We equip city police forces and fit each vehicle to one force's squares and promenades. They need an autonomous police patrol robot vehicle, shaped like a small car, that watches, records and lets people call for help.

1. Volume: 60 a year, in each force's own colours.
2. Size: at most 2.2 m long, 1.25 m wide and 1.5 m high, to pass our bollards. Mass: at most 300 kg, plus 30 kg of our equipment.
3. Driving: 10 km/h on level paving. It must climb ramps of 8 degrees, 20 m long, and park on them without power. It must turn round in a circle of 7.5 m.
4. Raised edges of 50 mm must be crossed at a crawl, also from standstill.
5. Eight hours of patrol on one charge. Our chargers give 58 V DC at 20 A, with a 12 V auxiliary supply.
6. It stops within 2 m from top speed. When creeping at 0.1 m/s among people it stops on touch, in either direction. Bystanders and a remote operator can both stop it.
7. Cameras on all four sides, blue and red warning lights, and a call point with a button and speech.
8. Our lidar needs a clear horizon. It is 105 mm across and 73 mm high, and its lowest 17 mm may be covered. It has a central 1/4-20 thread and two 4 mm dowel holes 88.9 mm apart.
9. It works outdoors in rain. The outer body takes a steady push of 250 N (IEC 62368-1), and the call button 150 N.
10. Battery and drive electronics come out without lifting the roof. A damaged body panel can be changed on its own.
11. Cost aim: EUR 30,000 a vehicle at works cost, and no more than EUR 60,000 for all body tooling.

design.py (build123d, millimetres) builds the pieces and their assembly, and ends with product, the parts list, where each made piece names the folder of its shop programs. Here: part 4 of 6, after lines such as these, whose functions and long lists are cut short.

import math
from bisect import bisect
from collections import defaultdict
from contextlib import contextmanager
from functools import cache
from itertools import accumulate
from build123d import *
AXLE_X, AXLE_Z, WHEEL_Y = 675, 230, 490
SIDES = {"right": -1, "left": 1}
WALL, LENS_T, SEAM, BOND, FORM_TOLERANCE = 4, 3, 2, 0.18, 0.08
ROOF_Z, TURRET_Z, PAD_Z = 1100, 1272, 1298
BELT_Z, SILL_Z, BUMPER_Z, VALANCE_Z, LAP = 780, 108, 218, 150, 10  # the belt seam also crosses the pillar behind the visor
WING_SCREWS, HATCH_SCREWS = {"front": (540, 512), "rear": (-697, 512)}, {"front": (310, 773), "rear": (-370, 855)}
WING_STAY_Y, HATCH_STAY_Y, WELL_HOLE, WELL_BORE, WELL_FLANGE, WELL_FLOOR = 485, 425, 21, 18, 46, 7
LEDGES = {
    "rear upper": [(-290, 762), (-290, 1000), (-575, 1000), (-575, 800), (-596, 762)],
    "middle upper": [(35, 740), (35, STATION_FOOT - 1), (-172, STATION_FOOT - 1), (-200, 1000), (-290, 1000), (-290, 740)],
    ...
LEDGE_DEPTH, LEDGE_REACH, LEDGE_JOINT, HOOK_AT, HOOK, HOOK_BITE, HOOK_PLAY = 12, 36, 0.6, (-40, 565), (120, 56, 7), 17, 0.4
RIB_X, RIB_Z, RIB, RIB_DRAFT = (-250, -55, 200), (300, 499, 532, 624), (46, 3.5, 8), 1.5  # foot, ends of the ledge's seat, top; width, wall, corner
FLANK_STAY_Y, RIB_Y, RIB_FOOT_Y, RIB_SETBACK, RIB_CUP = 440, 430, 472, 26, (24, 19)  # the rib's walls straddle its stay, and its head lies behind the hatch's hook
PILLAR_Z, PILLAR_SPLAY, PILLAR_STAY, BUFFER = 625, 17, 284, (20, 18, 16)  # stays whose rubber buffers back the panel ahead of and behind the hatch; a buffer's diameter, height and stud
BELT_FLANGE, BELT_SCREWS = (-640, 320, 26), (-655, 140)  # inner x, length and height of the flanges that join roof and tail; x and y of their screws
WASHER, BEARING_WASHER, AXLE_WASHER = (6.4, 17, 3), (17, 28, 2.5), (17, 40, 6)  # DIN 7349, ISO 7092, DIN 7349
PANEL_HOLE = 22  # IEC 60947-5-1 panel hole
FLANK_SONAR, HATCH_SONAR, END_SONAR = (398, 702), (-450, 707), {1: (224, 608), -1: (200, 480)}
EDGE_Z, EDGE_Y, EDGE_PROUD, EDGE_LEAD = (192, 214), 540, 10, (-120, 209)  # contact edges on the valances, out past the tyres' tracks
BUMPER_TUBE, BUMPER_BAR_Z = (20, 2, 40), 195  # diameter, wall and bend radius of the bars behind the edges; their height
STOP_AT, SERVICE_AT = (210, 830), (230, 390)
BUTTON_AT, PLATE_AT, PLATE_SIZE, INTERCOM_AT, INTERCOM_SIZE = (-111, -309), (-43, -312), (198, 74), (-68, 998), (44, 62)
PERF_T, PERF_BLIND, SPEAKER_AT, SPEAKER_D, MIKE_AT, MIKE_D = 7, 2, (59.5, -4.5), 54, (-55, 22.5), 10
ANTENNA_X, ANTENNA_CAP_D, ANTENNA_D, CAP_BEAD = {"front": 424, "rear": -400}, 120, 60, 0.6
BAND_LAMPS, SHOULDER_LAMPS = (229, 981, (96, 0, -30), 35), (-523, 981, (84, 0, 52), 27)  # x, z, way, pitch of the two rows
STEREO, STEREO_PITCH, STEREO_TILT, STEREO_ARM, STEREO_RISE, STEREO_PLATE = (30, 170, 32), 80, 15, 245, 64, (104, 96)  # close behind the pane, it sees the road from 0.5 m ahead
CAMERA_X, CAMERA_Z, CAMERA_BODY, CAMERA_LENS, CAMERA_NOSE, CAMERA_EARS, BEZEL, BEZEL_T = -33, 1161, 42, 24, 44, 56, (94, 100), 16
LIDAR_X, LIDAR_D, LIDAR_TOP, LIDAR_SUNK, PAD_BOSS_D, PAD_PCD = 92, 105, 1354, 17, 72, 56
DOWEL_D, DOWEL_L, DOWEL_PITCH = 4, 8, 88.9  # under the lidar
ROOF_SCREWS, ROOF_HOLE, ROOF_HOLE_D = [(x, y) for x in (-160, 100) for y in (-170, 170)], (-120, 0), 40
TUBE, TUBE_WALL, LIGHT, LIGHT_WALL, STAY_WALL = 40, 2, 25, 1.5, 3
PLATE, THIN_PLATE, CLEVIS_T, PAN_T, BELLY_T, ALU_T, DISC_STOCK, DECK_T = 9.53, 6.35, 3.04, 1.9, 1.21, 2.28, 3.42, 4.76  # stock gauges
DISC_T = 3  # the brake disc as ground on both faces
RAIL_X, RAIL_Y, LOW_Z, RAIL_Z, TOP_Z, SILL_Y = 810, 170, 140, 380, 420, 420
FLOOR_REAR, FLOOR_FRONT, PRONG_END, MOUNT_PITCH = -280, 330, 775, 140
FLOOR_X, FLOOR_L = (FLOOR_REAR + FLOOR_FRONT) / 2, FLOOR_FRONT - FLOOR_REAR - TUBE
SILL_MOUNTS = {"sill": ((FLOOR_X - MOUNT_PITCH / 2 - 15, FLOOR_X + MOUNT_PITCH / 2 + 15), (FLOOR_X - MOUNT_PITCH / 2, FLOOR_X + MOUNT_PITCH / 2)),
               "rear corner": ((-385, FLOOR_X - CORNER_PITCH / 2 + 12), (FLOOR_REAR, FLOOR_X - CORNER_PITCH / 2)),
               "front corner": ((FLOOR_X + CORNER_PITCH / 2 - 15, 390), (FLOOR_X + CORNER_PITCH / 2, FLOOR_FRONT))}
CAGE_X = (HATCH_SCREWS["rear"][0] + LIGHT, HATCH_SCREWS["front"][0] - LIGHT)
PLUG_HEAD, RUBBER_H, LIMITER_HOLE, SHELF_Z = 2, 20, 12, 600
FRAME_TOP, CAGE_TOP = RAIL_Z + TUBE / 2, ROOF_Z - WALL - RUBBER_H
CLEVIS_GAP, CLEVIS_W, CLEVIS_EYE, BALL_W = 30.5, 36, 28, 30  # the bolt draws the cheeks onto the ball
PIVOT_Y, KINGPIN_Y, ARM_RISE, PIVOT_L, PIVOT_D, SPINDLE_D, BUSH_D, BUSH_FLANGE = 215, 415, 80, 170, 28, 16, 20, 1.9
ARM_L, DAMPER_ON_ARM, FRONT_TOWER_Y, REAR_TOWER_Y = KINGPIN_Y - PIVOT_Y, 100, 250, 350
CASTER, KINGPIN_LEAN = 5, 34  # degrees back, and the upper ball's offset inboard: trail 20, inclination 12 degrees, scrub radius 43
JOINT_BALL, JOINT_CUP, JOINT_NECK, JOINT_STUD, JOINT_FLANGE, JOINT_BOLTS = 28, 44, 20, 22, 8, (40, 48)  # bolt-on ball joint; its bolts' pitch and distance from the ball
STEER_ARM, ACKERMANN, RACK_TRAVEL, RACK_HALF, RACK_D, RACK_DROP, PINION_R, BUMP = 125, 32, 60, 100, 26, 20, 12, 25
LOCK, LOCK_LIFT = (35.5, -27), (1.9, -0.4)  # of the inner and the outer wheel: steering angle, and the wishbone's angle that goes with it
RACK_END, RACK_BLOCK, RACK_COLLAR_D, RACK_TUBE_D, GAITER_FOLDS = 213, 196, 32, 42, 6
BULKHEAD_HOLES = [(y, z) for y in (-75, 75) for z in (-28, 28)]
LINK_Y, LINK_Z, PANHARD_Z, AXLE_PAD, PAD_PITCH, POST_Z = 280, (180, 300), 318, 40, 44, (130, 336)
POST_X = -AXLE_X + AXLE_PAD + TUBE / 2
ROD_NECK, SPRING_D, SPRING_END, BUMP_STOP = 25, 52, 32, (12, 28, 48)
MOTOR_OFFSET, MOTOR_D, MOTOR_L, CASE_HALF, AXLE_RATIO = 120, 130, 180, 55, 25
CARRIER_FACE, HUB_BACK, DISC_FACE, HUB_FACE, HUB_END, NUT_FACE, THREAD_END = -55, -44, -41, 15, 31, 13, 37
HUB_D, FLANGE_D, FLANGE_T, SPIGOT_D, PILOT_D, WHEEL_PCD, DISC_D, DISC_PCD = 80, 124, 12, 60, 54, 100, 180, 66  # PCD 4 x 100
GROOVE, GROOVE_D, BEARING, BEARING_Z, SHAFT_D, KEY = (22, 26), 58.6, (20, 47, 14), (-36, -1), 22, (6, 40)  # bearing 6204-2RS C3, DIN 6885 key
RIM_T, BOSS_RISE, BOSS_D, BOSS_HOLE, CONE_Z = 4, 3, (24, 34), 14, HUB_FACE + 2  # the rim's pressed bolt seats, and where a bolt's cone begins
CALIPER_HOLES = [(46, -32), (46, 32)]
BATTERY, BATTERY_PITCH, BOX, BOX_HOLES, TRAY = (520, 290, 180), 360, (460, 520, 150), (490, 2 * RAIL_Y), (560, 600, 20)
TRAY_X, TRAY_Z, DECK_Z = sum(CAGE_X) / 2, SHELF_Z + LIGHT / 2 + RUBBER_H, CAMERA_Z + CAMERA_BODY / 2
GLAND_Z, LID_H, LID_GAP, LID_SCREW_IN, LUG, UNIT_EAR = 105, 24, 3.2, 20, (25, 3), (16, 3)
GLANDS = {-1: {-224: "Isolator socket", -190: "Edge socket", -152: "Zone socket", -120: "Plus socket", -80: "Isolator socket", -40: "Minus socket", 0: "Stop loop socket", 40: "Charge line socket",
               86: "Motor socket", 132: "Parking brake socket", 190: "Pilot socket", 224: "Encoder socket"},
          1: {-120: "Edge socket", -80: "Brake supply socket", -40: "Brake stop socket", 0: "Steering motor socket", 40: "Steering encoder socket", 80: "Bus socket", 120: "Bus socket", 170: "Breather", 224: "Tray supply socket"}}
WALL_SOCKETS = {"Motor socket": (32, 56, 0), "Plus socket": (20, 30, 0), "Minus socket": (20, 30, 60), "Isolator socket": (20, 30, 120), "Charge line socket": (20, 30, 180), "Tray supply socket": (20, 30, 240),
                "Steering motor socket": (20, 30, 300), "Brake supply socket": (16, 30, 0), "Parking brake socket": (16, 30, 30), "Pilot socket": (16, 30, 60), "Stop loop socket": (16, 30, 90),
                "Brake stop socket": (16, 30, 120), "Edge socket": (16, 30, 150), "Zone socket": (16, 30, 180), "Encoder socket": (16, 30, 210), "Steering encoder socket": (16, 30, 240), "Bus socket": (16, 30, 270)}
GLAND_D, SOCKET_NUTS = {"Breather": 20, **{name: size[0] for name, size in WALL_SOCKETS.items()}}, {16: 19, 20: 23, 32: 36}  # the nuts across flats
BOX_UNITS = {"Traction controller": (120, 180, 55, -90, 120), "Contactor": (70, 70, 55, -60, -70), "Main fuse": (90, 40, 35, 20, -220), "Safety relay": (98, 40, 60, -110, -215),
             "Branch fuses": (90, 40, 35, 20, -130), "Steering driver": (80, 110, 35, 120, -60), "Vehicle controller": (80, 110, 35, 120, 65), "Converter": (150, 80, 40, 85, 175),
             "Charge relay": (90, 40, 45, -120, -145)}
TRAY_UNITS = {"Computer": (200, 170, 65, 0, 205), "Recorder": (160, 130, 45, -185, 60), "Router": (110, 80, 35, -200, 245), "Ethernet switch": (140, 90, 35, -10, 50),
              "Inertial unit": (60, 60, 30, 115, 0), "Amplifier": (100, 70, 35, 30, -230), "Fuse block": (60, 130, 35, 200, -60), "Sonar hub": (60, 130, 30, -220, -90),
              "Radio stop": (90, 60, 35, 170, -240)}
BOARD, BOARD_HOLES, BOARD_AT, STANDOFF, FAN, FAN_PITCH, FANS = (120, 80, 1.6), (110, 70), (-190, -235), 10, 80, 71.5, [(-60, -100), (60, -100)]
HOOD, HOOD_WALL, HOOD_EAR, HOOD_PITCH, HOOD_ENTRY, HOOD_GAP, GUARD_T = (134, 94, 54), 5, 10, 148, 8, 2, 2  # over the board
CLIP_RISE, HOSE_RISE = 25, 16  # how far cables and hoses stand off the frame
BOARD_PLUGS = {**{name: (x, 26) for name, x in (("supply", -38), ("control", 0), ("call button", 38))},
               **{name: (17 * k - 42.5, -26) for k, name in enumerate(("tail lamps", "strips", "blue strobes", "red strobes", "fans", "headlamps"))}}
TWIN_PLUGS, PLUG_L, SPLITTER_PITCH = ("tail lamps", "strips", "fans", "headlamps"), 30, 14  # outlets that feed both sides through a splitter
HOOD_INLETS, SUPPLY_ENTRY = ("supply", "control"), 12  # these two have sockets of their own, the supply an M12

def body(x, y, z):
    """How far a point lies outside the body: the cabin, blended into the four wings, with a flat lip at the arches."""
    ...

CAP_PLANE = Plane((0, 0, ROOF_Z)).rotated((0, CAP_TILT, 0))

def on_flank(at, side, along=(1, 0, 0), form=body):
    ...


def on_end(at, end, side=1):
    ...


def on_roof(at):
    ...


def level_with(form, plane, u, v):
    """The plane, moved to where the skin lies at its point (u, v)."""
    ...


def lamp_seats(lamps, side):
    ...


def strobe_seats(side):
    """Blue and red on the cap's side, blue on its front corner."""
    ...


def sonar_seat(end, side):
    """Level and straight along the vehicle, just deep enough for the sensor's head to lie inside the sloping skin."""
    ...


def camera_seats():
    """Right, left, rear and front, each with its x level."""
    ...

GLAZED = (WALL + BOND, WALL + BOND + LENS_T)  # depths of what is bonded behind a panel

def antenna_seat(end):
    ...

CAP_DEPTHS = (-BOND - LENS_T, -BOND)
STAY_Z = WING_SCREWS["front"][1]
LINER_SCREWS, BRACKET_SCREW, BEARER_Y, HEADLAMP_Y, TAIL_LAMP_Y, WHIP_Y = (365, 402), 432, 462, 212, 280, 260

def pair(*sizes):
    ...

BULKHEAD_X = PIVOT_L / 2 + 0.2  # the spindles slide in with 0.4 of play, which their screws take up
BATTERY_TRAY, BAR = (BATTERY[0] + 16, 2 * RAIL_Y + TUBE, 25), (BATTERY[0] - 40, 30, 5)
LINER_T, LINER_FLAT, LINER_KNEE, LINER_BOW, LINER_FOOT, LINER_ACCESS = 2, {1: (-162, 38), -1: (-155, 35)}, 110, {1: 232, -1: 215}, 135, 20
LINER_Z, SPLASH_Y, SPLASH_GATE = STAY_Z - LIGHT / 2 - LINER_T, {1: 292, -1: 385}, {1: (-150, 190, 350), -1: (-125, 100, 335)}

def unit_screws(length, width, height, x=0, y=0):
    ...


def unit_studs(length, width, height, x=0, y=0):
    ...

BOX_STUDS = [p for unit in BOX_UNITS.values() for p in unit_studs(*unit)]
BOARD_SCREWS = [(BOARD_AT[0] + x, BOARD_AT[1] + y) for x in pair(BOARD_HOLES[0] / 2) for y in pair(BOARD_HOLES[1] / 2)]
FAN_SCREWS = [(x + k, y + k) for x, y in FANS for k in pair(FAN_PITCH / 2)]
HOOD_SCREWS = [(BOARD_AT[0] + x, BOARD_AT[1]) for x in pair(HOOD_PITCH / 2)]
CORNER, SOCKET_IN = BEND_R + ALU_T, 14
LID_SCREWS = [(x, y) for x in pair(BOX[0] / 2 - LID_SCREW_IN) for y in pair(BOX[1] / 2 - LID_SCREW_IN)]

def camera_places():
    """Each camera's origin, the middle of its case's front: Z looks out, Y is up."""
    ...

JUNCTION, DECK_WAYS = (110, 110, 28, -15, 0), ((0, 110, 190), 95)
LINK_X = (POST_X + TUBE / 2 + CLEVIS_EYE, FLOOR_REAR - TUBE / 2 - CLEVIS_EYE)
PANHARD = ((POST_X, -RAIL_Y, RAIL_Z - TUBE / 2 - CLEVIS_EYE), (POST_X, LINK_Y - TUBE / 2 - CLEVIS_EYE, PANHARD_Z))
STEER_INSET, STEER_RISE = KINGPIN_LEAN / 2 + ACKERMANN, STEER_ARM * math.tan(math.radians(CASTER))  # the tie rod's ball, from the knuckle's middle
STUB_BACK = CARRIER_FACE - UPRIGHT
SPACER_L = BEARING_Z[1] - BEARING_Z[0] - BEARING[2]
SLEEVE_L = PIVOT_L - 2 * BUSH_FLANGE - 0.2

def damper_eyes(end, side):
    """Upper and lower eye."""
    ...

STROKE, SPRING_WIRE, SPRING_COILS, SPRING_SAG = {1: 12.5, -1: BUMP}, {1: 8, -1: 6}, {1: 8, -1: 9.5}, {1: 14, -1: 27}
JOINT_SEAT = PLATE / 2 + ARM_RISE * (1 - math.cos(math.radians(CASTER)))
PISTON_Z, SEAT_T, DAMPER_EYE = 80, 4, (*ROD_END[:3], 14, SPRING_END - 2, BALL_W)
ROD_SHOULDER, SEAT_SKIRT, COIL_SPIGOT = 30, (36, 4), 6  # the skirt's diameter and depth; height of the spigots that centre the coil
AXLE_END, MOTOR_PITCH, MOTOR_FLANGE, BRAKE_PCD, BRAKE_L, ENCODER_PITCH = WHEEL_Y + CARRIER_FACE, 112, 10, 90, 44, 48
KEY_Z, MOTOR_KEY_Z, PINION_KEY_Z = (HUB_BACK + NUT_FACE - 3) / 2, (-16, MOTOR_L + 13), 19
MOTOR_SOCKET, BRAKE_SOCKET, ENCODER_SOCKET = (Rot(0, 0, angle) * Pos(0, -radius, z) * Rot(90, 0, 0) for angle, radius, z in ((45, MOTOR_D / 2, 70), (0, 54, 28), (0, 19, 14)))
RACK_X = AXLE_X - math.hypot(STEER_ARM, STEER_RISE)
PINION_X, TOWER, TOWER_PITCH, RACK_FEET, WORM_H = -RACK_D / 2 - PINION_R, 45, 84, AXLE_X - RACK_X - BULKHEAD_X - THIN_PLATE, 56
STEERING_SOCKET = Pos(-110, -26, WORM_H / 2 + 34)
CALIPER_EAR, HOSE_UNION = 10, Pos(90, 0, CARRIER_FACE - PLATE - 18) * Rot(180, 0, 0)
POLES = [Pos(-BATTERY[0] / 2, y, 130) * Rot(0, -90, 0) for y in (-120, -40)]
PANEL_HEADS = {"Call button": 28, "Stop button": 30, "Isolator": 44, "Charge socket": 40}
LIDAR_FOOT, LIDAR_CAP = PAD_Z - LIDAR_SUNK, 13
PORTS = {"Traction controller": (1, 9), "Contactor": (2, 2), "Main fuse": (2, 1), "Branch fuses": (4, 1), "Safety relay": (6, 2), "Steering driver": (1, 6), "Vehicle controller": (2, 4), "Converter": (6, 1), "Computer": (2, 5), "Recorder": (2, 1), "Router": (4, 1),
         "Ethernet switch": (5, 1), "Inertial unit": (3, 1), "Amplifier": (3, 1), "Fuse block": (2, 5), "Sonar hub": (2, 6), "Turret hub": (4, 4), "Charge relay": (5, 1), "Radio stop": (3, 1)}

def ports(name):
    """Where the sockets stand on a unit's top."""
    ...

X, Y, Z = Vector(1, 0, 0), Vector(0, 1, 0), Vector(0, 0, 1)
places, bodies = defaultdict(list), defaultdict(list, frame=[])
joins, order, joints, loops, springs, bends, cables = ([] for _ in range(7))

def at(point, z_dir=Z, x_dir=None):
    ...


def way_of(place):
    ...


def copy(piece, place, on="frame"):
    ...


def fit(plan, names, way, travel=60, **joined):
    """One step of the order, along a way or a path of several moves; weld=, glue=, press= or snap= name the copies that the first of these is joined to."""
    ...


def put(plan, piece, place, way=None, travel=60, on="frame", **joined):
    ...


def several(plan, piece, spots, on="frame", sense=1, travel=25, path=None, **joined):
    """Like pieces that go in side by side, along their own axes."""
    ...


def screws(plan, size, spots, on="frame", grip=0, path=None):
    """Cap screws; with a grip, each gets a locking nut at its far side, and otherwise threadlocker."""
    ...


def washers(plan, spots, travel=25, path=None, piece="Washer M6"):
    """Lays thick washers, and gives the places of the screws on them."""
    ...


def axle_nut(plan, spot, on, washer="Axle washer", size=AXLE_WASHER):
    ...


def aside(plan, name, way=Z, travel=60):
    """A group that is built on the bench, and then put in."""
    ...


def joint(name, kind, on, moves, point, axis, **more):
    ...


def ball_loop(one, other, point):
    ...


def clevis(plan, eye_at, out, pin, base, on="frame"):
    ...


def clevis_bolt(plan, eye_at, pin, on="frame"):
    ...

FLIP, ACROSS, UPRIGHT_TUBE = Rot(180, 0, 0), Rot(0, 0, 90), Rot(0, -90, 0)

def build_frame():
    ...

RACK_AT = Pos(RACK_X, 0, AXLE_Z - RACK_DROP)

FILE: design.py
WORM_AT = RACK_AT * Pos(PINION_X, 0, TOWER)


def encoder(plan, place, on):
    put(plan, "Encoder" if on != "frame" else "Steering encoder", place, on=on)  # its hub, which clamps the shaft, is drawn as one with its case
    screws(plan, "M4x10", [place * Pos(x, 0, 3) for x in pair(ENCODER_PITCH / 2)], on)


def build_steering():
    with aside(order, "steering gear", -Y, 520) as plan:
        fit(plan, [copy("Rack housing", RACK_AT), copy("Rack bar", RACK_AT, "rack"), copy("Rack pinion", RACK_AT * Pos(PINION_X, 0, 0), "pinion"),
                   *(copy("Rack gaiter", RACK_AT * at((0, 0, 0), Y * k), "rack") for k in (-1, 1))], Z)
        put(plan, "Pinion key", WORM_AT * Pos(0, 0, PINION_KEY_Z), X, 20, on="pinion", press=["Rack pinion-1"])
        fit(plan, [copy("Steering worm wheel", WORM_AT, "pinion"), copy("Steering motor", WORM_AT)], Z)
        screws(plan, "M6x20", [WORM_AT * Pos(0, y, 8) for y in pair(TOWER_PITCH / 2)])
        encoder(plan, WORM_AT * Pos(0, 0, WORM_H) * Rot(0, 0, -90), "frame")
    screws(order, "M8x20", [at((AXLE_X - BULKHEAD_X, y, AXLE_Z - RACK_DROP + z), X) for y, z in BULKHEAD_HOLES])
    put(order, "Brake actuator", Pos(AXLE_X + BULKHEAD_X, 0, AXLE_Z - RACK_DROP), -Z, 180)
    screws(order, "M8x20", [at((AXLE_X + BULKHEAD_X + THIN_PLATE, y, AXLE_Z - RACK_DROP + z), X) for y, z in BULKHEAD_HOLES])
    bends.extend([f"Rack gaiter-{n}", "Rack housing-1"] for n in (1, 2))
    joint("steering rack", "slide", "frame", "rack", RACK_AT.position, Y, range=pair(RACK_TRAVEL))
    joint("steering pinion", "hinge", "frame", "pinion", WORM_AT.position, Z)


def rod_end(plan, piece, place, on, ball_on):
    """Screwed in along the place's Z, and locked by a thin nut."""
    with aside(plan, f"{piece.lower()} {len(places[piece]) + 1}", -way_of(place), 45) as group:
        fit(group, [copy(piece, place, on), copy(f"{piece} ball", place * Rot(90, 0, 0), ball_on)], Z)
        put(group, "Thin nut M10", place * Pos(0, 0, ROD_NECK), on=on)


def link(plan, piece, on, ends, pin, way, far_pin=None, head="Rod end"):
    """A rod with a rod end on each of two bodies: ends are (body, point)."""
    a, b = (Vector(point) for _, point in ends)
    along = (b - a).normalized()
    with aside(plan, on, way, 45) as group:
        put(group, piece, at((a + b) / 2, along, pin), on=on)
        for (other, point), k, bolt in zip(ends, (1, -1), (pin, far_pin or pin)):
            rod_end(group, head, at(point, along * k, bolt.cross(along)), on, other)


def damper(end, side, k, lower_body, way):
    (top, low), kind = damper_eyes(end, k), "Front" if end > 0 else "Rear"
    name, down = f"{kind.lower()} {side} damper", (low - top).normalized()
    upper, lower = at(top, down, X.cross(down)), at(low, -down, X.cross(down))
    with aside(order, name, way or down, 130) as plan:
        unit_ = fit(plan, [copy(f"{kind} damper body", upper, name), copy(f"{kind} damper rod", lower, f"{name} rod"), copy(f"{kind} bump stop", lower * Pos(0, 0, SPRING_END), f"{name} rod"),
                           copy(f"{kind} damper ball", upper * Rot(90, 0, 0)), copy(f"{kind} damper ball", lower * Rot(90, 0, 0), lower_body)], Z)
        coil, = put(plan, f"{kind} spring", upper * Pos(0, 0, SPRING_END), travel=220)
        under_coil, over_shoulder = COIL_SPIGOT + 0.5, SEAT_SKIRT[1] + 0.5
        put(plan, f"{kind} spring seat", lower * Pos(0, 0, SPRING_END - SEAT_T), [down * under_coil, lower.x_axis.direction * -60], on=f"{name} rod")
        plan[-1]["aside"] = {drawn_out: down * (under_coil + over_shoulder) for drawn_out in (unit_[1], unit_[4])}
    bends.append([unit_[2], unit_[0]])
    springs.append({"copy": coil, "from": [name, top + down * SPRING_END], "to": [f"{name} rod", low - down * SPRING_END]})
    joint(f"{name} eye", "hinge" if end > 0 else "ball", "frame", name, top, X if end > 0 else down)
    joint(f"{name} stroke", "slide", name, f"{name} rod", low, down, range=pair(STROKE[end]))
    ball_loop(f"{name} rod", lower_body, low)
    clevis_bolt(order, top, X)


def wheel_axis(end, k):
    return at((end * AXLE_X, k * WHEEL_Y, AXLE_Z), Y * k)


def brake_disc(plan, axis, on):
    put(plan, "Brake disc", axis * Pos(0, 0, DISC_FACE - DISC_T), -way_of(axis), on=on)
    screws(plan, "M6x12", [axis * Rot(0, 0, a) * Pos(DISC_PCD / 2, 0, DISC_FACE - DISC_T) * FLIP for a in range(0, 360, 90)], on)


def caliper(plan, axis, on):
    put(plan, "Caliper", axis, axis.x_axis.direction, on=on)
    screws(plan, "M8x20", [axis * Pos(*p, CARRIER_FACE - PLATE - CALIPER_EAR) * FLIP for p in CALIPER_HOLES], on)


def wishbone(side, k, level, up):
    on, pivot = f"{side} {level} wishbone", Pos(AXLE_X, k * PIVOT_Y, AXLE_Z + up * ARM_RISE) * Rot(90 - 90 * k, 0, 0)
    with aside(order, on, Y * k if up > 0 else -Z, 90) as plan:
        plate = put(plan, f"{level.capitalize()} wishbone", pivot * Pos(0, 0, -PLATE / 2), on=on)
        sleeve = put(plan, "Pivot sleeve", pivot * Rot(0, 90, 0), Y * -k, on=on, weld=plate)
        if up < 0:
            clevis(plan, damper_eyes(1, k)[1], Z, X, plate, on)
        for x in (-1, 1):
            put(plan, "Pivot bush", pivot * at((x * SLEEVE_L / 2, 0, 0), X * x), on=on, press=sleeve)
        put(plan, "Pivot spindle", pivot * Rot(0, 90, 0), travel=180)
    for x in (-1, 1):
        screws(order, "M10x25", [pivot * at((x * (BULKHEAD_X + THIN_PLATE), 0, 0), X * x)])
    swing = round(math.degrees(math.asin(BUMP / ARM_L)))
    joint(f"front {side} suspension" if up < 0 else on, "hinge", "frame", on, pivot.position, X * k, **({"range": pair(swing)} if up < 0 else {}))


def front_hub(plan, axis, wheel, knuckle):
    """The outer rings are pressed into the hub, which then slides onto the stub axle; the nut clamps the inner rings."""
    out = way_of(axis)
    with aside(plan, f"{wheel} hub", out, 100) as group:
        shell = put(group, "Front hub", axis, on=wheel)
        for z, way in zip(BEARING_Z, (-1, 1)):
            if way > 0:
                put(group, "Bearing spacer", axis * Pos(0, 0, z - SPACER_L / 2), travel=70, on=knuckle)
            fit(group, [copy("Bearing outer ring", axis * Pos(0, 0, z), wheel), copy("Bearing inner ring", axis * Pos(0, 0, z), knuckle)], out * way, press=shell)
        put(group, "Hub seal", axis * Pos(0, 0, HUB_BACK), -out, on=wheel, press=shell)
        brake_disc(group, axis, wheel)
    axle_nut(plan, axis * Pos(0, 0, NUT_FACE), knuckle, "Bearing washer", BEARING_WASHER)
    put(plan, "Grease cap", axis * Pos(0, 0, HUB_END), on=wheel, press=shell)


def build_front_corner(side, k):
    knuckle, wheel, upright = f"{side} knuckle", f"front {side} wheel", Pos(AXLE_X, k * KINGPIN_Y, AXLE_Z) * Rot(0, -CASTER, 0)
    stub, forward, top = upright * at((0, k * (WHEEL_Y - KINGPIN_Y), 0), Y * k), upright.x_axis.direction, way_of(upright)
    low, high = (upright * at((0, -k * KINGPIN_LEAN * (up > 0), up * ARM_RISE), Z * -up) for up in (-1, 1))
    cups = {f"{side} lower wishbone": at(low.position, Z, X * k), f"{side} upper wishbone": at(high.position, -Z, X * -k)}
    wishbone(side, k, "upper", 1)
    damper(1, side, k, f"{side} lower wishbone", None)
    wishbone(side, k, "lower", -1)
    clevis_bolt(order, damper_eyes(1, k)[1], X, f"{side} lower wishbone")
    with aside(order, knuckle, Y * k, 120) as plan:
        block = put(plan, "Knuckle", upright * at((0, 0, 0), Y * k, X * -k), on=knuckle)
        put(plan, "Steering arm", upright * at((0, 0, STEER_RISE - (BALL_W + PLATE) / 2), Z * k) * Pos(0, 0, -PLATE / 2), -forward, on=knuckle, weld=block)
        put(plan, "Caliper bracket", stub * Pos(0, 0, CARRIER_FACE - PLATE), forward, on=knuckle, weld=block)
        put(plan, "Stub axle", stub, travel=80, on=knuckle, press=block)
        axle_nut(plan, stub * Pos(0, 0, STUB_BACK) * FLIP, knuckle)
        for (arm, cup), stud in zip(cups.items(), (low, high)):  # screwed in with threadlocker
            fit(plan, [copy("Ball joint ball", stud, knuckle), copy("Ball joint", cup, arm)], -way_of(stud), 30)
        front_hub(plan, wheel_axis(1, k), wheel, knuckle)
        caliper(plan, stub, knuckle)
    for arm, cup in cups.items():
        screws(order, "M10x35", [cup * Pos(x, -JOINT_BOLTS[1], -JOINT_SEAT - JOINT_FLANGE) * FLIP for x in pair(JOINT_BOLTS[0] / 2)], arm, JOINT_FLANGE + PLATE)
    eye_at = upright * Pos(-STEER_ARM, -k * STEER_INSET, STEER_RISE)
    inner, outer = Vector(RACK_X, k * RACK_END, AXLE_Z), eye_at.position
    link(order, "Tie rod", f"{side} tie rod", [("rack", inner), (knuckle, outer)], Z, Z, top, "Tie rod end")
    screws(order, "M10x50", [Pos(inner + Z * BALL_W / 2)], "rack")
    screws(order, "M10x55", [eye_at * Pos(0, 0, BALL_W / 2)], knuckle, BALL_W + PLATE)
    joint(f"{side} kingpin", "ball", f"{side} lower wishbone", knuckle, low.position, (high.position - low.position).normalized(), range={"turn": sorted(k * angle for angle in LOCK)})
    ball_loop(knuckle, f"{side} upper wishbone", high.position)
    joint(f"{side} tie rod", "ball", "rack", f"{side} tie rod", inner, Y)
    ball_loop(f"{side} tie rod", knuckle, outer)
    joint(wheel, "hinge", knuckle, wheel, wheel_axis(1, k).position, Y)


AXLE_AT = at((-AXLE_X, 0, AXLE_Z), Y)
MOTOR_AT = AXLE_AT * Pos(-MOTOR_OFFSET, 0, CASE_HALF)


def build_rear_axle():
    on, brake = "rear axle", MOTOR_AT * Pos(0, 0, MOTOR_L)
    with aside(order, on, -Z, 260) as plan:
        unit_ = [copy("Axle case", AXLE_AT, on), copy("Differential", AXLE_AT, "differential"), copy("Input gear", AXLE_AT * Pos(-MOTOR_OFFSET, 0, 0), "motor rotor")]
        for side, k in SIDES.items():
            axis = wheel_axis(-1, k)
            unit_ += [copy("Half shaft", axis, f"rear {side} wheel"), copy("Axle bearing", axis * Pos(0, 0, CARRIER_FACE - 22), on), copy("Axle seal", axis * Pos(0, 0, CARRIER_FACE - 7), on)]
        fit(plan, unit_, Z)
        with aside(plan, "motor", Y) as group:
            rotor, _ = fit(group, [copy("Motor rotor", MOTOR_AT, "motor rotor"), copy("Motor stator", MOTOR_AT, on)], Y)
            for z in MOTOR_KEY_Z:
                put(group, "Motor key", MOTOR_AT * Pos(0, 0, z), X, 20, on="motor rotor", press=[rotor])
        for spot in GridLocations(MOTOR_PITCH, MOTOR_PITCH, 2, 2):
            screws(plan, "M8x25", [MOTOR_AT * spot * Pos(0, 0, MOTOR_FLANGE)], on)
        fit(plan, [copy("Parking brake disc", brake, "motor rotor"), copy("Parking brake", brake, on)], Y, 70)
        screws(plan, "M6x55", [brake * Rot(0, 0, a) * Pos(BRAKE_PCD / 2, 0, BRAKE_L) for a in (0, 120, 240)], on)
        encoder(plan, brake * Pos(0, 0, BRAKE_L), on)
        for n, (side, k) in enumerate(SIDES.items(), 1):
            axis, wheel = wheel_axis(-1, k), f"rear {side} wheel"
            with aside(plan, f"{side} link bracket", X) as group:
                post = put(group, "Axle post", Pos(POST_X, k * LINK_Y, sum(POST_Z) / 2) * UPRIGHT_TUBE, on=on)
                for z in LINK_Z:
                    clevis(group, (LINK_X[0], k * LINK_Y, z), X, Y, post, on)
                clevis(group, damper_eyes(-1, k)[1], Y * k, X, post, on)
                if k > 0:
                    clevis(group, PANHARD[1], -Y, X, post, on)
            screws(plan, "M10x55", [at((POST_X + TUBE / 2, k * LINK_Y, AXLE_Z + z), X) for z in pair(PAD_PITCH / 2)], on)
            put(plan, "Cable clip 6", at((POST_X + TUBE / 2, k * LINK_Y, AXLE_Z), X), on=on, glue=post)
            put(plan, "Key", axis * Pos(0, 0, KEY_Z), X, 20, on=wheel, press=[f"Half shaft-{n}"])
            with aside(plan, f"rear {side} hub", Y * k, 100) as group:
                put(group, "Rear hub", axis, on=wheel)
                brake_disc(group, axis, wheel)
            axle_nut(plan, axis * Pos(0, 0, NUT_FACE - 3), wheel)
            caliper(plan, axis, on)
            joint(wheel, "hinge", on, wheel, axis.position, Y)
        link(plan, "Panhard rod", "panhard rod", [("frame", PANHARD[0]), (on, PANHARD[1])], X, Z)
        clevis_bolt(plan, PANHARD[1], X, on)
    clevis_bolt(order, PANHARD[0], X)
    joint("panhard rod", "ball", "frame", "panhard rod", PANHARD[0], Y)
    ball_loop("panhard rod", on, PANHARD[1])
    joint("drive", "hinge", on, "differential", AXLE_AT.position, Y)
    joint("motor rotor", "hinge", on, "motor rotor", MOTOR_AT.position, Y)
    for side, k in SIDES.items():
        for level, z, up in zip(("lower", "upper"), LINK_Z, (-1, 1)):
            name, (back, fore) = f"{side} {level} link", ((x, k * LINK_Y, z) for x in LINK_X)
            link(order, "Trailing link", name, [("frame", fore), (on, back)], Y, Z * up)
            clevis_bolt(order, fore, Y * k)
            clevis_bolt(order, back, Y * k, on)
            joint(name, "ball", "frame", name, fore, X)
            joint("rear axle", "ball", name, on, back, Y) if (k, up) == (-1, -1) else ball_loop(name, on, back)
        damper(-1, side, k, on, [Y * 33 * k, X * 130, Y * 200 * k])
        clevis_bolt(order, damper_eyes(-1, k)[1], -X, on)


BOX_AT, TRAY_AT, DECK_AT = Pos(0, 0, FRAME_TOP), Pos(TRAY_X, 0, TRAY_Z), Pos(0, 0, DECK_Z)
STEREO_AT = Pos(HATCH_SCREWS["front"][0] + LIGHT / 2 + STEREO_ARM, 0, HATCH_SCREWS["front"][1]) * Rot(0, STEREO_TILT, 0) * at((0, 0, 0), X)


def under_stay(end, y, below=0):
    return Pos(WING_SCREWS["front" if end > 0 else "rear"][0], y, STAY_Z - LIGHT / 2 - below) * FLIP


def build_wheel_houses():
    for end, name in ((1, "front"), (-1, "rear")):
        for side, k in SIDES.items():
            with aside(order, f"{name} {side} wheel house", Y * k, 260) as plan:  # hot-gas fillet weld
                liner = put(plan, f"{side.capitalize()} {name} arch liner", Pos(end * AXLE_X, 0, LINER_Z) * Rot(0, 0, 90 - 90 * end))
                put(plan, f"{name.capitalize()} splash wall", at((end * AXLE_X, k * (SPLASH_Y[end] + LINER_T / 2), 0), Y * -end, X * end) * Pos(0, 0, -LINER_T / 2), -Z, weld=liner)
            for y in LINER_SCREWS:
                path = [Z * -45, Y * 200 * k if y > SPLASH_Y[end] else X * 300 * end]
                screws(order, "M6x40", washers(order, [under_stay(end, k * y, LINER_T)], path=path), grip=WASHER[2] + LINER_T + LIGHT, path=path)


# Over the rear axle, each cable's y and diameter; and along the main rails, the hose clips' x
AXLE_CABLES = {"to isolator": (-236, 8), "from isolator": (-210, 8), "contact edge": (-120, 4), "motor": (125, 12), "charge": (215, 10), "pilot": (238, 4), "brake": (260, 5), "encoder": (285, 4)}
HOSE_CLIPS, HOSE_Y = (-340, -120, 100, 320), RAIL_Y + TUBE / 2 + HOSE_RISE
HOSE_BOW = (170, 300, 65)  # the front hose's slack for full lock: ahead of the axle, y, and below the axle


def build_clips():
    for y, d in AXLE_CABLES.values():
        put(order, f"Cable clip {d}", Pos(POST_X, y, TOP_Z + TUBE / 2), travel=20, glue=["Damper crossmember-1"])
    for n, k in enumerate(SIDES.values(), 1):
        several(order, "Hose clip", [at((x, k * (HOSE_Y - HOSE_RISE), RAIL_Z), Y * k) for x in HOSE_CLIPS], glue=[f"Main rail-{n}"])
        put(order, "Hose clip", at((AXLE_X + BULKHEAD_X + THIN_PLATE / 2, k * (HOSE_Y - HOSE_RISE), AXLE_Z), Y * k), travel=20, glue=["Bulkhead-2"])


def box_wall(end, y):
    return BOX_AT * at((end * BOX[0] / 2, y, GLAND_Z), X * end)


def build_control_box():
    """Wired and closed on the bench. Unplugged, it slides out sideways under the tray, with cage and roof in place."""
    with aside(order, "control box", [Z * 3, Y * -760]) as plan:
        box = put(plan, "Control box", BOX_AT)
        for end in GLANDS:  # TIG fillets
            several(plan, "Box lug", [BOX_AT * Pos(end * BOX[0] / 2, y) * Rot(0, 0, 90 - 90 * end) for y in pair(RAIL_Y)], path=X * end, weld=box)
        several(plan, "Stud M4x12", [BOX_AT * Pos(*p) for p in BOX_STUDS], sense=-1, press=box)
        for n, (i, j) in enumerate(((1, 1), (-1, 1), (-1, -1), (1, -1))):
            spot = BOX_AT * Pos(i * BOX[0] / 2, j * BOX[1] / 2) * Rot(0, 0, 90 * n)
            corner = put(plan, "Box corner", spot, travel=160, glue=box)
            put(plan, "Insert M6", spot * Pos(-LID_SCREW_IN, -LID_SCREW_IN, BOX[2] + LID_GAP), travel=25, press=corner)
        for name, size in BOX_UNITS.items():
            put(plan, name, BOX_AT * Pos(*size[3:], ALU_T), travel=160)
            several(plan, "Lock nut M4", [BOX_AT * Pos(*p, ALU_T + UNIT_EAR[1]) for p in unit_studs(*size)])
        for end, holes in GLANDS.items():
            for y, piece in holes.items():
                put(plan, piece, box_wall(end, y), travel=25)
                put(plan, f"Socket nut M{GLAND_D[piece]}", box_wall(end, y) * Pos(0, 0, -ALU_T) * FLIP, [X * -40 * end, Z * 80])
        top = BOX_AT * Pos(0, 0, BOX[2] + LID_GAP + ALU_T)
        with aside(plan, "box lid", Z, 40) as group:
            lid = put(group, "Control box lid", top * FLIP)
            put(group, "Lid gasket", top * FLIP * Pos(0, 0, ALU_T), glue=lid)
        screws(plan, "M6x16", washers(plan, [top * Pos(*p) for p in LID_SCREWS], piece="Lid washer"))
    for y in pair(RAIL_Y):
        screws(order, "M6x55", [BOX_AT * Pos(x, y, LUG[1]) for x in pair(BOX_HOLES[0] / 2)], grip=TUBE + LUG[1])


def hood_socket(name):
    return TRAY_AT * Pos(*BOARD_AT, ALU_T) * Pos(*BOARD_PLUGS[name], HOOD[2] - HOOD_WALL)


def pillar_tip(x, y):
    """The outer end of the stay that splays from the cage post at (x, y); Z runs out along it."""
    (i, j), splay = (math.copysign(1, v) for v in (x, y)), math.radians(PILLAR_SPLAY)
    out, across = Vector(i * math.sin(splay), j * math.cos(splay)), Vector(-i * math.cos(splay), j * math.sin(splay))
    return at(Vector(x, y + j * LIGHT / 2, PILLAR_Z) + out * (PILLAR_STAY + PLUG_HEAD), out, across)

def build_electrics():
    under, over = LOW_Z - TUBE / 2 - BELLY_T, LOW_Z + TUBE / 2
    put(order, "Belly pan", Pos(FLOOR_X, 0, under), -Z)
    put(order, "Battery tray", Pos(FLOOR_X, 0, over), -Y, 660)
    put(order, "Battery", Pos(FLOOR_X, 0, over + PAN_T), -Y, 660)
    for y in pair(RAIL_Y):
        put(order, "Hold-down bar", Pos(FLOOR_X, y, over + PAN_T + 3 + BAR[2] / 2))
        screws(order, "M8x65", [Pos(FLOOR_X + x, y, under) * FLIP for x in pair(BATTERY_PITCH / 2)], grip=BELLY_T + TUBE + PAN_T + 3 + BAR[2])
    several(order, "Headlamp", [Pos(AXLE_X, y, TOP_Z + TUBE / 2) for y in pair(HEADLAMP_Y)])
    for y in pair(HEADLAMP_Y):
        screws(order, "M6x50", [Pos(AXLE_X, y, FRAME_TOP) * FLIP], path=[Z * -52, X * -50, Y * 2 * y])
    several(order, "Tail lamp", [Pos(WING_SCREWS["rear"][0], y, STAY_Z + LIGHT / 2) * Rot(0, 0, 180) for y in pair(TAIL_LAMP_Y)])
    screws(order, "M6x35", [Pos(WING_SCREWS["rear"][0], y, STAY_Z - LIGHT / 2) * FLIP for y in pair(TAIL_LAMP_Y)])
    with aside(order, "cage", Z, 220) as plan:
        posts, shelves = {}, {}
        for y in pair(RAIL_Y):
            for x in CAGE_X:
                held = [name for z in (SHELF_Z, CAGE_TOP - LIGHT / 2) for name in put(plan, "Cage rail", Pos(TRAY_X, y, z), X, weld=posts[CAGE_X[0], y])] if x > 0 else []
                shelves[y] = held[:1]
                held += put(plan, "Cage rung", Pos(x, 0, CAGE_TOP - LIGHT / 2) * ACROSS, weld=posts[x, -y]) if y > 0 else []
                posts[x, y] = put(plan, "Cage post", Pos(x, y, (CAGE_TOP + FRAME_TOP + PLUG_HEAD) / 2) * UPRIGHT_TUBE, X * math.copysign(1, x), weld=held)
        stays = [put(plan, "Hatch stay", Pos(x, 0, z) * ACROSS, X * math.copysign(1, x), weld=posts[post, -RAIL_Y] + posts[post, RAIL_Y]) for (x, z), post in zip(HATCH_SCREWS.values(), CAGE_X[::-1])]
        for (x, z), stay in zip(HATCH_SCREWS.values(), stays):
            for k in (-1, 1):
                put(plan, "Tube insert M6", at((x, k * HATCH_STAY_Y, z), Y * -k), Y * k, weld=stay)
        arm = put(plan, "Camera arm", Pos(STEREO_AT.position - X * STEREO_ARM / 2), X, weld=stays[0])
        put(plan, "Camera plate", STEREO_AT, weld=arm)
        for (x, y), post in posts.items():
            put(plan, "Tube insert M8", Pos(x, y, FRAME_TOP), -Z, weld=post)
        for k in SIDES.values():
            for x in RIB_X:
                stay = put(plan, "Flank stay", Pos(x, k * (FLANK_STAY_Y - PLUG_HEAD + RAIL_Y + LIGHT / 2) / 2, SHELF_Z) * ACROSS, Y * k, weld=shelves[k * RAIL_Y])
                put(plan, "Tube insert M6", at((x, k * FLANK_STAY_Y, SHELF_Z), Y * -k), Y * k, weld=stay)
        for spot, post in posts.items():
            tip = pillar_tip(*spot)
            stay = put(plan, "Pillar stay", tip * Pos(0, 0, -PLUG_HEAD - PILLAR_STAY / 2) * Rot(0, 90, 0), way_of(tip), weld=post)
            put(plan, "Tube insert M6", tip * FLIP, way_of(tip), weld=stay)
    for x, y in posts:
        screws(order, "M8x60", [Pos(x, y, FRAME_TOP - TUBE) * FLIP])
        put(order, "Panel buffer", pillar_tip(x, y), travel=20)
    several(order, "Rubber mount", [Pos(*p, TRAY_Z - RUBBER_H) for p in ROOF_SCREWS])
    with aside(order, "electronics tray", -Y, 760) as plan:
        tray = put(plan, "Electronics tray", TRAY_AT)
        several(plan, "Standoff", [TRAY_AT * Pos(*p) for p in BOARD_SCREWS], sense=-1, press=tray)
        put(plan, "Lamp board", TRAY_AT * Pos(*BOARD_AT, STANDOFF))
        screws(plan, "M3x8", [TRAY_AT * Pos(*p, STANDOFF + BOARD[2]) for p in BOARD_SCREWS])
        several(plan, "Fan", [TRAY_AT * Pos(*p, ALU_T) for p in FANS])
        several(plan, "Fan guard", [TRAY_AT * Pos(*p, ALU_T + 25) for p in FANS])
        screws(plan, "M4x35", [TRAY_AT * Pos(*p) * FLIP for p in FAN_SCREWS], grip=ALU_T + 25 + GUARD_T)
        with aside(plan, "board hood") as group:
            spot = TRAY_AT * Pos(*BOARD_AT, ALU_T)
            shelter = put(group, "Board hood", spot)
            put(group, "Hood gasket", spot, -Z, glue=shelter)
            for name in BOARD_PLUGS:
                put(group, f"Hood {name} socket" if name in HOOD_INLETS else "Hood socket", hood_socket(name), -Z, 70)
                put(group, "Hood supply nut" if name == "supply" else "Hood nut", hood_socket(name) * Pos(0, 0, HOOD_WALL), travel=25)
        screws(plan, "M4x20", [TRAY_AT * Pos(*p) * FLIP for p in HOOD_SCREWS], grip=ALU_T + HOOD_EAR)
        for name in BOARD_PLUGS:
            put(plan, "Hood splitter" if name in TWIN_PLUGS else f"Hood {name} plug" if name in HOOD_INLETS else "Hood plug", hood_socket(name) * Pos(0, 0, HOOD_WALL + 4), travel=20)
        for name, size in TRAY_UNITS.items():
            put(plan, name, TRAY_AT * Pos(*size[3:], ALU_T), travel=160)
            screws(plan, "M4x10", [TRAY_AT * Pos(*p) * FLIP for p in unit_screws(*size)])
    for x, y in ROOF_SCREWS:  # each screw clamps a steel sleeve, and the tray floats between the rubbers
        top, path = Pos(x, y, TRAY_Z + WALL), [Z * 160, Y * 3 * y]
        put(order, "Limiter sleeve", top * Pos(0, 0, -(RUBBER_H + WALL) / 2), path)
        put(order, "Rubber washer", top * FLIP, path)
        screws(order, "M6x60", washers(order, [top], path=path), grip=WASHER[2] + WALL + RUBBER_H + LIGHT, path=path)
    build_control_box()
    put(order, "Stereo camera", STEREO_AT * Pos(0, STEREO_RISE, CLEVIS_T))
    screws(order, "M6x12", [STEREO_AT * Pos(x, STEREO_RISE) * FLIP for x in pair(STEREO_PITCH / 2)])
    x, z = HATCH_SCREWS["rear"]
    several(order, "Whip antenna", [Pos(x, y, z + LIGHT / 2) for y in pair(WHIP_Y)])
    screws(order, "M6x35", [Pos(x, y, z - LIGHT / 2) * FLIP for y in pair(WHIP_Y)])
    several(order, "Rubber mount", [Pos(*p, CAGE_TOP) for p in ROOF_SCREWS])  # drawn as squeezed
    several(order, "Limiter sleeve", [Pos(*p, (CAGE_TOP + ROOF_Z) / 2) for p in ROOF_SCREWS], travel=30)


HERE, PROUD = Location(), 0.6


def sonar(plan, plane, panel):
    put(plan, "Ultrasonic sensor", plane.offset(PROUD).location, glue=panel)


def panel_unit(plan, piece, plane):
    """The head bears on the highest spots of the curved panel, and the nut on the lowest."""
    heights = lambda d: [(level_with(body, plane, *tuple(p.position)[:2]).origin - plane.origin).dot(plane.z_dir) for size in (PANEL_HOLE, d) for p in PolarLocations(size / 2, 12)]
    put(plan, piece, plane.offset(max(heights(PANEL_HEADS[piece])) + BOND / 2).location)
    put(plan, "Panel nut", plane.offset(min(heights(28)) - WALL - BOND / 2).location * FLIP, travel=45)


def mount(plan, piece, way, panel, spots):
    block = put(plan, piece, HERE, way, glue=panel)
    several(plan, "Insert M6", spots, press=block)  # knurled and melted in


def build_body():
    """Everything is bonded with toughened epoxy on the bench: glazing is pressed to its panel in a cradle, and mounts are screwed to a jig that stands for the frame."""
    with aside(order, "roof", Z, 400) as plan:
        shell = put(plan, "Upper shell", HERE)
        put(plan, "Roof grommet", Pos(*ROOF_HOLE, ROOF_Z) * FLIP, Z, press=shell)
        put(plan, "Rear window", HERE, -Z, glue=shell)
        for end in ANTENNA_X:
            cap = put(plan, f"{end.capitalize()} antenna cap", HERE, -Z, glue=shell)
            put(plan, "Satellite antenna", antenna_seat(end).location * FLIP, glue=cap)
        station, carrier = on_flank(INTERCOM_AT, -1).location, put(plan, "Call station carrier", HERE, Y, glue=shell)
        for piece, spot in (("Intercom", HERE), ("Speaker", Pos(*SPEAKER_AT, -PERF_T - 4) * FLIP), ("Microphone", Pos(*MIKE_AT, -PERF_T - 4) * FLIP)):
            put(plan, piece, station * spot, -way_of(station), glue=carrier)
        put(plan, "Call station grille", HERE, -Y, glue=carrier)
        put(plan, "Call plate", HERE, glue=shell)
        panel_unit(plan, "Call button", on_roof(BUTTON_AT))
        band = put(plan, "Visor band", HERE, -Z, 140, glue=shell)
        for side, k in SIDES.items():
            lens = put(plan, f"{side.capitalize()} shoulder lens", HERE, Y * -k, glue=shell)
            for lamps, holder in ((BAND_LAMPS, band), (SHOULDER_LAMPS, lens)):
                several(plan, "White lamp strip", [plane.location for plane in lamp_seats(lamps, k)], glue=holder)
        visor = put(plan, "Visor", HERE, -Z, 260, glue=shell)
        put(plan, "Visor pane", HERE, -X, glue=visor)
        put(plan, "Visor tape", HERE, -X - Z, 20, glue=visor + band)
        put(plan, "Visor seal", HERE, X, glue=visor)
        belt = [Pos(BELT_SCREWS[0], y, BELT_Z - SEAM) * FLIP for y in pair(BELT_SCREWS[1])]
        mount(plan, "Roof flange", X, shell, belt)
        for side, k in SIDES.items():
            ledges = [name for part in LEDGES if "upper" in part for name in put(plan, f"{side.capitalize()} {part} ledge", HERE, Y * -k, glue=shell)]
            put(plan, f"{side.capitalize()} brow trim", HERE, Y * k, glue=ledges)
            panel_unit(plan, "Stop button", on_end(STOP_AT, -1, k))
    for end, piece, lens, which in ((1, "Nose", "headlamp lens", "Front"), (-1, "Tail", "tail lens", "Rear")):
        faces = [at((end * RAIL_X, y, RAIL_Z), X * -end) for y in pair(MOUNT_PITCH / 2)]
        with aside(order, piece.lower(), X * end, 500) as plan:
            panel = put(plan, piece, HERE)
            lip = put(plan, f"{which} valance", HERE, X * -end, glue=panel)
            put(plan, f"{which} contact edge", HERE, X * end, glue=lip)
            put(plan, f"{which} bumper pad", Pos(0, 0, BUMPER_BAR_Z - BUMPER_TUBE[0] / 2), X * -end, glue=lip)
            mount(plan, f"{piece} mount", X * -end, panel, faces)
            for side, k in SIDES.items():
                put(plan, f"{side.capitalize()} {lens}", HERE, X * -end, glue=panel)
                put(plan, f"{side.capitalize()} {piece.lower()} bracket", HERE, Y * -k, glue=panel)
                put(plan, "Insert M6", under_stay(end, k * BRACKET_SCREW, -LIGHT), travel=25, press=[f"{side.capitalize()} {piece.lower()} bracket-1"])
                cup = put(plan, f"{side.capitalize()} {piece.lower()} sonar cup", HERE, X * -end, glue=panel)
                put(plan, "Ultrasonic sensor", sonar_seat(end, k).location, glue=cup)
                if end > 0:
                    put(plan, f"{side.capitalize()} pillar seal", HERE, glue=panel)
                else:
                    panel_unit(plan, "Isolator" if k < 0 else "Charge socket", on_end(SERVICE_AT, end, k))
            if end < 0:
                put(plan, "Tail flange", HERE, glue=panel)
                put(plan, "Tail seal", HERE, glue=panel)
        path = [X * -330 * end, Z * -400]
        screws(order, "M6x55", washers(order, [face * Pos(0, 0, TUBE) for face in faces], path=path), path=path)
        for y in pair(BRACKET_SCREW):
            path = [Z * -70, Y * y]
            screws(order, "M6x40", washers(order, [under_stay(end, y)], path=path), path=path)
    path = [Z * -50, X * 250, Y * -700]
    screws(order, "M6x40", washers(order, [spot * Pos(0, 0, BELT_FLANGE[2]) for spot in belt], path=path), path=path)

    with aside(order, "turret", Z, 100) as plan:
        housing = put(plan, "Turret housing", HERE)
        cap = put(plan, "Turret cap", HERE, CAP_PLANE.z_dir, glue=housing)
        for k in (-1, 1):
            for piece, plane in zip(("Blue strobe", "Red strobe", "Corner strobe"), strobe_seats(k)):
                put(plan, piece, plane.location, glue=cap)
        for piece, plane in zip(("Side bezel", "Side bezel", "Rear bezel"), camera_seats()):
            put(plan, piece, plane.location, glue=housing)
        put(plan, "Front bezel", HERE, X, glue=cap)
        ring_ = [DECK_AT * Pos(LIDAR_X, 0) * Rot(0, 0, a) * Pos(PAD_PCD / 2, 0) * FLIP for a in (0, 120, 240)]
        pad = put(plan, "Lidar pad", HERE, travel=110, glue=cap)
        several(plan, "Insert M6", [spot * Pos(0, 0, -DECK_T) for spot in ring_], press=pad)
        several(plan, "Dowel", [Pos(LIDAR_X, y, LIDAR_FOOT - DOWEL_L / 2) for y in pair(DOWEL_PITCH / 2)], glue=pad)
        fit(plan, [copy(f"Lidar {part}", Pos(LIDAR_X, 0, z)) for part, z in (("base", LIDAR_FOOT), ("window", PAD_Z), ("cap", LIDAR_TOP - LIDAR_CAP))], Z)
        several(plan, "Lidar screw", washers(plan, [Pos(LIDAR_X, 0, TURRET_Z - CAP_DEPTHS[0] + BOND) * FLIP], 110), travel=110)
        with aside(plan, "sensor plate", -Z, 110) as group:
            put(group, "Sensor plate", DECK_AT)
            several(group, "Turret post", [Pos(*p, (ROOF_Z + DECK_Z) / 2) for p in ROOF_SCREWS], sense=-1)
            screws(group, "M6x20", [DECK_AT * Pos(*p, DECK_T) for p in ROOF_SCREWS])
            put(group, "Turret hub", DECK_AT * Pos(*JUNCTION[3:]) * at((0, 0, 0), -Z, Y))
            screws(group, "M4x10", [DECK_AT * Pos(*p, DECK_T) for p in unit_screws(*JUNCTION)])
        screws(plan, "M6x16", ring_)
        for place in camera_places():
            fit(plan, [copy("Camera", place), copy("Camera dome", place * Pos(0, 0, CAMERA_NOSE))], -way_of(place), 30)
            screws(plan, "M4x10", [place * at((x, CAMERA_BODY / 2 - 5, -25), -Y) for x in pair(CAMERA_EARS / 2)])
    for x, y in ROOF_SCREWS:
        screws(order, "M6x60", [Pos(x, y, CAGE_TOP - LIGHT) * FLIP], path=[Z * -260, Y * 3 * y])
    for side, k in SIDES.items():
        hand, sills = side.capitalize(), {name: [Pos(x, k * SILL_Y, LOW_Z + TUBE / 2) * FLIP for x in spots] for name, (_, spots) in SILL_MOUNTS.items()}
        for piece, kind, table, floor, sonar_at in (("side panel", "wing", WING_SCREWS, WING_STAY_Y, FLANK_SONAR), ("hatch", "hatch", HATCH_SCREWS, HATCH_STAY_Y, HATCH_SONAR)):
            with aside(order, f"{side} {piece}", Y * k if kind == "wing" else [Z * (HOOK_BITE + 1), Y * 200 * k], 200) as plan:
                panel = put(plan, f"{hand} {piece}", HERE)
                for end in table:
                    put(plan, f"{hand} {end} {kind} well", HERE, Y * -k, glue=panel)
                sonar(plan, on_flank(sonar_at, k), panel)
                if kind == "wing":
                    ledges = {part: put(plan, f"{hand} {part} ledge", HERE, Y * -k, glue=panel) for part in LEDGES if "upper" not in part}
                    for x, backed in zip(RIB_X, (ledges["lower"], ledges["lower"] + ledges["front lower"], ledges["front lower"])):
                        put(plan, "Flank rib", Pos(x, 0) * Rot(0, 0, 90 + 90 * k), Y * -k, glue=panel + backed)
                    for name, spots in sills.items():
                        mount(plan, f"{hand} {name} mount", Y * -k, panel, spots)
                else:
                    put(plan, f"{hand} hatch seal", HERE, Y * -k, glue=panel)
                    put(plan, f"{hand} hatch hook", HERE, Y * -k, glue=panel)
            if kind == "hatch":
                crest = on_flank((HOOK_AT[0], HOOK_AT[1] - HOOK_BITE + SEAM), k).offset(-LEDGE_DEPTH).origin
                order[-1]["turn"] = {"at": crest, "axis": X * -k, "angle": 6}
            wells = [(x, floor, z) for x, z in table.values()] + [(x, FLANK_STAY_Y, SHELF_Z) for x in RIB_X if kind == "wing"]
            several(order, "Shoulder screw", washers(order, [at((x, k * (y + WELL_FLOOR), z), Y * k) for x, y, z in wells], 90, piece="Panel washer"), travel=90)
        screws(order, "M6x55", washers(order, [spot * Pos(0, 0, TUBE + BELLY_T) for spots in sills.values() for spot in spots]))


def build_wheels():
    for end, name in ((1, "front"), (-1, "rear")):
        for n, (side, k) in enumerate(SIDES.items(), 1):
            on, axis = f"{name} {side} wheel", wheel_axis(end, k)
            fit(order, [copy("Rim", axis, on), copy("Tyre", axis, on)], Y * k, 140)
            several(order, "Wheel bolt", [axis * Rot(0, 0, a) * Pos(WHEEL_PCD / 2, 0, CONE_Z) for a in range(45, 360, 90)], on, travel=30)
            with aside(order, f"{name} {side} cover", Y * k, 40) as plan:
                cover = put(plan, "Wheel cover", axis, on=on)
                put(plan, "Cover clip", axis, Y * -k, on=on, glue=cover, snap=[f"{name.capitalize()} hub-{n}"])


def build():
    build_frame()
    build_clips()
    build_rear_axle()
    build_steering()
    for side, k in SIDES.items():
        build_front_corner(side, k)
    build_electrics()
    build_wheel_houses()
    build_body()
    build_wheels()
    build_harness()


# ================================================================ cables and hoses, all
# POWER is one core of 16 mm2; every other cable is sheathed, and holds its return and signal cores. Their ties to the cage and to each other are left off
BOX_LOOM, TRAY_LOOM, ROOF_LOOM, TURRET_LOOM, OVER_FRAME = FRAME_TOP + GLAND_Z, TRAY_Z + 110, CAGE_TOP - 45, ROOF_Z + 16, TOP_Z + TUBE / 2 + CLIP_RISE
TWIN, POWER, SUPPLY, SIGNAL, WIRE, HOSE, RED, GREY, YELLOW = 10, 8, 5, 4, 3, 6, "red plastic", "grey plastic", "yellow plastic"
free_ports = {name: ports(name) for name in PORTS}


def lead(d, start, *rest, finish="black rubber", on="frame"):
    """A cable through corners that are bent at five diameters where there is room. Each end is a list of points from its socket outward; the first end rides on the body 'on'."""
    points = [Vector(p) for run in (start, *rest[:-1], rest[-1][::-1]) for p in (run if isinstance(run, list) else [run])]
    legs = [b - a for a, b in zip(points, points[1:])]
    room = [leg.length * (0.9 if k in (0, len(legs) - 1) else 0.48) for k, leg in enumerate(legs)]
    ways = [leg.normalized() for leg in legs]
    through = [[on, points[0], ways[0]]]
    for k, corner in enumerate(points[1:-1]):
        back, rides = min(5 * d * math.tan(math.radians(ways[k].get_angle(ways[k + 1]) / 2)) + 1, *room[k:k + 2]), on if k + 1 < len(start) else "frame"
        through += [[rides, corner - ways[k] * back, ways[k]], [rides, corner + ways[k + 1] * back, ways[k + 1]]]
    cables.append({"d": d, "finish": finish, "through": [*through, ["frame", points[-1], ways[-1]]]})


def out_of(place, at=(0, 0, 10), reach=30):
    """A cable's end at a point of a copy, leaving along its Z."""
    return [(p := (place * Pos(at)).position), p + way_of(place) * reach]


def behind(piece, n, depth, x=0, reach=30):
    return out_of(places[piece][n], (x, 0, -depth), -reach)


def port(name):
    """The unit's next free socket, and the corner over it where the loom runs."""
    p = (places[name][0] * Pos(free_ports[name].pop(0)) * Pos(0, 0, 10)).position
    return [p, (p.X, p.Y, BOX_LOOM if name in BOX_UNITS else TRAY_LOOM if name in TRAY_UNITS else TURRET_LOOM)]


def plug(name, side=0):
    """An outlet on the board's hood; a splitter has one for each side."""
    foot = (hood_socket(name) * Pos(0, side * SPLITTER_PITCH / 2, HOOD_WALL + 4 + PLUG_L)).position
    return [foot, (foot.X, foot.Y, TRAY_LOOM)]


def into_box(d, end, y, units, *outside, **look):
    """A lead to a socket in the control box's wall, and from its back to each of the units inside."""
    wall = box_wall(end, y)
    lead(d, *outside, out_of(wall, (0, 0, WALL_SOCKETS[GLANDS[end][y]][1]), 50), **look)
    for name in [units] if isinstance(units, str) else units:
        lead(d, out_of(wall, (0, 0, -SOCKET_IN), -25), port(name), **look | {"on": "frame"})


def over_axle(name, first):
    """From a corner behind the axle, straight through the cable's clip."""
    return [(x, AXLE_CABLES[name][0], OVER_FRAME) for x in (first, POST_X + 95)]


def wire_drives():
    (plus, minus), rise = (out_of(places["Battery"][0] * pole, reach=110) for pole in POLES), -AXLE_X - 30
    into_box(POWER, -1, -120, "Main fuse", plus, finish=RED)
    into_box(POWER, -1, -224, "Main fuse", behind("Isolator", 0, 44, -5, 40), over_axle("to isolator", rise), finish=RED)
    into_box(POWER, -1, -80, "Contactor", behind("Isolator", 0, 44, 5, 40), over_axle("from isolator", rise), (-420, -80, BOX_LOOM), finish=RED)
    lead(POWER, port("Contactor"), port("Traction controller"), finish=RED)
    into_box(POWER, -1, -40, "Traction controller", minus)
    into_box(TWIN, -1, 40, "Charge relay", behind("Charge socket", 0, 44, -4, 40), over_axle("charge", rise), (-430, 40, BOX_LOOM + 30))
    into_box(SIGNAL, -1, 190, ("Charge relay", "Safety relay"), behind("Charge socket", 0, 44, 7, 40), over_axle("pilot", rise), finish=YELLOW)
    service_loop = (-430, 86, BOX_LOOM + 30)
    into_box(12, -1, 86, "Traction controller", out_of(MOTOR_AT * MOTOR_SOCKET, reach=35), over_axle("motor", rise - 45), service_loop, finish="orange plastic", on="rear axle")
    into_box(SUPPLY, -1, 132, "Safety relay", out_of(places["Parking brake"][0] * BRAKE_SOCKET), over_axle("brake", rise - 85), (-420, 132, BOX_LOOM), on="rear axle")
    into_box(SIGNAL, -1, 224, "Traction controller", out_of(places["Encoder"][0] * ENCODER_SOCKET), over_axle("encoder", rise - 85), finish=GREY, on="rear axle")
    into_box(7, 1, 0, "Steering driver", out_of(WORM_AT * STEERING_SOCKET, reach=178), finish="orange plastic")
    into_box(SIGNAL, 1, 40, "Steering driver", out_of(places["Steering encoder"][0] * ENCODER_SOCKET), (440, 40, BOX_LOOM), finish=GREY)
    for d, y, wall_y, source, finish in ((SUPPLY, -80, -80, "Converter", RED), (SIGNAL, -62, -40, "Safety relay", YELLOW), (SIGNAL, 10, 80, "Vehicle controller", GREY)):
        into_box(d, 1, wall_y, source, out_of(places["Brake actuator"][0], (-48, y, 32), 225), (560, y, OVER_FRAME), (440, wall_y, OVER_FRAME), finish=finish)
    for d, finish, source, loads in ((POWER, RED, "Contactor", ("Branch fuses",)), (SUPPLY, RED, "Branch fuses", ("Converter", "Steering driver", "Charge relay")),
                                     (SUPPLY, "black rubber", "Traction controller", ("Converter", "Steering driver", "Charge relay")),
                                     (SUPPLY, RED, "Converter", ("Vehicle controller", "Safety relay")), (SIGNAL, YELLOW, "Safety relay", ("Contactor", "Traction controller", "Steering driver")),
                                     (SIGNAL, GREY, "Vehicle controller", ("Traction controller", "Steering driver", "Safety relay", "Charge relay"))):
        for load in loads:
            lead(d, port(source), port(load), finish=finish)


def wire_stops():
    edge = lambda end: out_of(on_end(EDGE_LEAD, end).location, (0, 0, -GLAZED[0]), -50)
    lead(SUPPLY, behind("Stop button", 0, 44, 5), behind("Stop button", 1, 44), finish=YELLOW)
    lead(SUPPLY, behind("Stop button", 0, 44, -5), (CAGE_X[0], -300, TRAY_LOOM + 20), port("Radio stop"), finish=YELLOW)
    into_box(SUPPLY, -1, 0, "Safety relay", port("Radio stop"), *((CAGE_X[0] - 20, 0, z) for z in (TRAY_LOOM, BOX_LOOM)), finish=YELLOW)
    into_box(SIGNAL, -1, -152, "Safety relay", port("Sonar hub"), *((CAGE_X[0] - 40, -120, z) for z in (TRAY_LOOM, BOX_LOOM)), finish=YELLOW)
    into_box(SIGNAL, -1, -190, "Safety relay", edge(-1), over_axle("contact edge", -AXLE_X - 20), (-420, -196, BOX_LOOM), finish=YELLOW)
    into_box(SIGNAL, 1, -120, "Safety relay", edge(1), (RAIL_X + 15, EDGE_LEAD[0], TOP_Z), (AXLE_X + 60, EDGE_LEAD[0], OVER_FRAME), finish=YELLOW)


def lay_hoses():
    master = places["Brake actuator"][0] * Pos(-64, 55, 0) * Rot(0, -90, 0)
    for n, k in enumerate(SIDES.values()):
        rear, front = (out_of(places["Caliper"][n + end] * HOSE_UNION, reach=26) for end in (0, 2))
        lead(HOSE, front, (AXLE_X + HOSE_BOW[0], k * HOSE_BOW[1], AXLE_Z - HOSE_BOW[2]), *((AXLE_X + x, k * HOSE_Y, AXLE_Z) for x in (130, -20)), out_of(master, (12, k * 20, 0), 40), on=f"{list(SIDES)[n]} knuckle")
        lead(HOSE, [*rear, *((POST_X + TUBE / 2 + CLIP_RISE, k * y, AXLE_Z) for y in (335, HOSE_Y))], *((x, k * HOSE_Y, RAIL_Z) for x in (-400, 400)), *((x, k * y, 176) for x, y in ((400, HOSE_Y), (460, 34), (610, 34))), out_of(master, (-12, k * 20, 0), 40), on="rear axle")
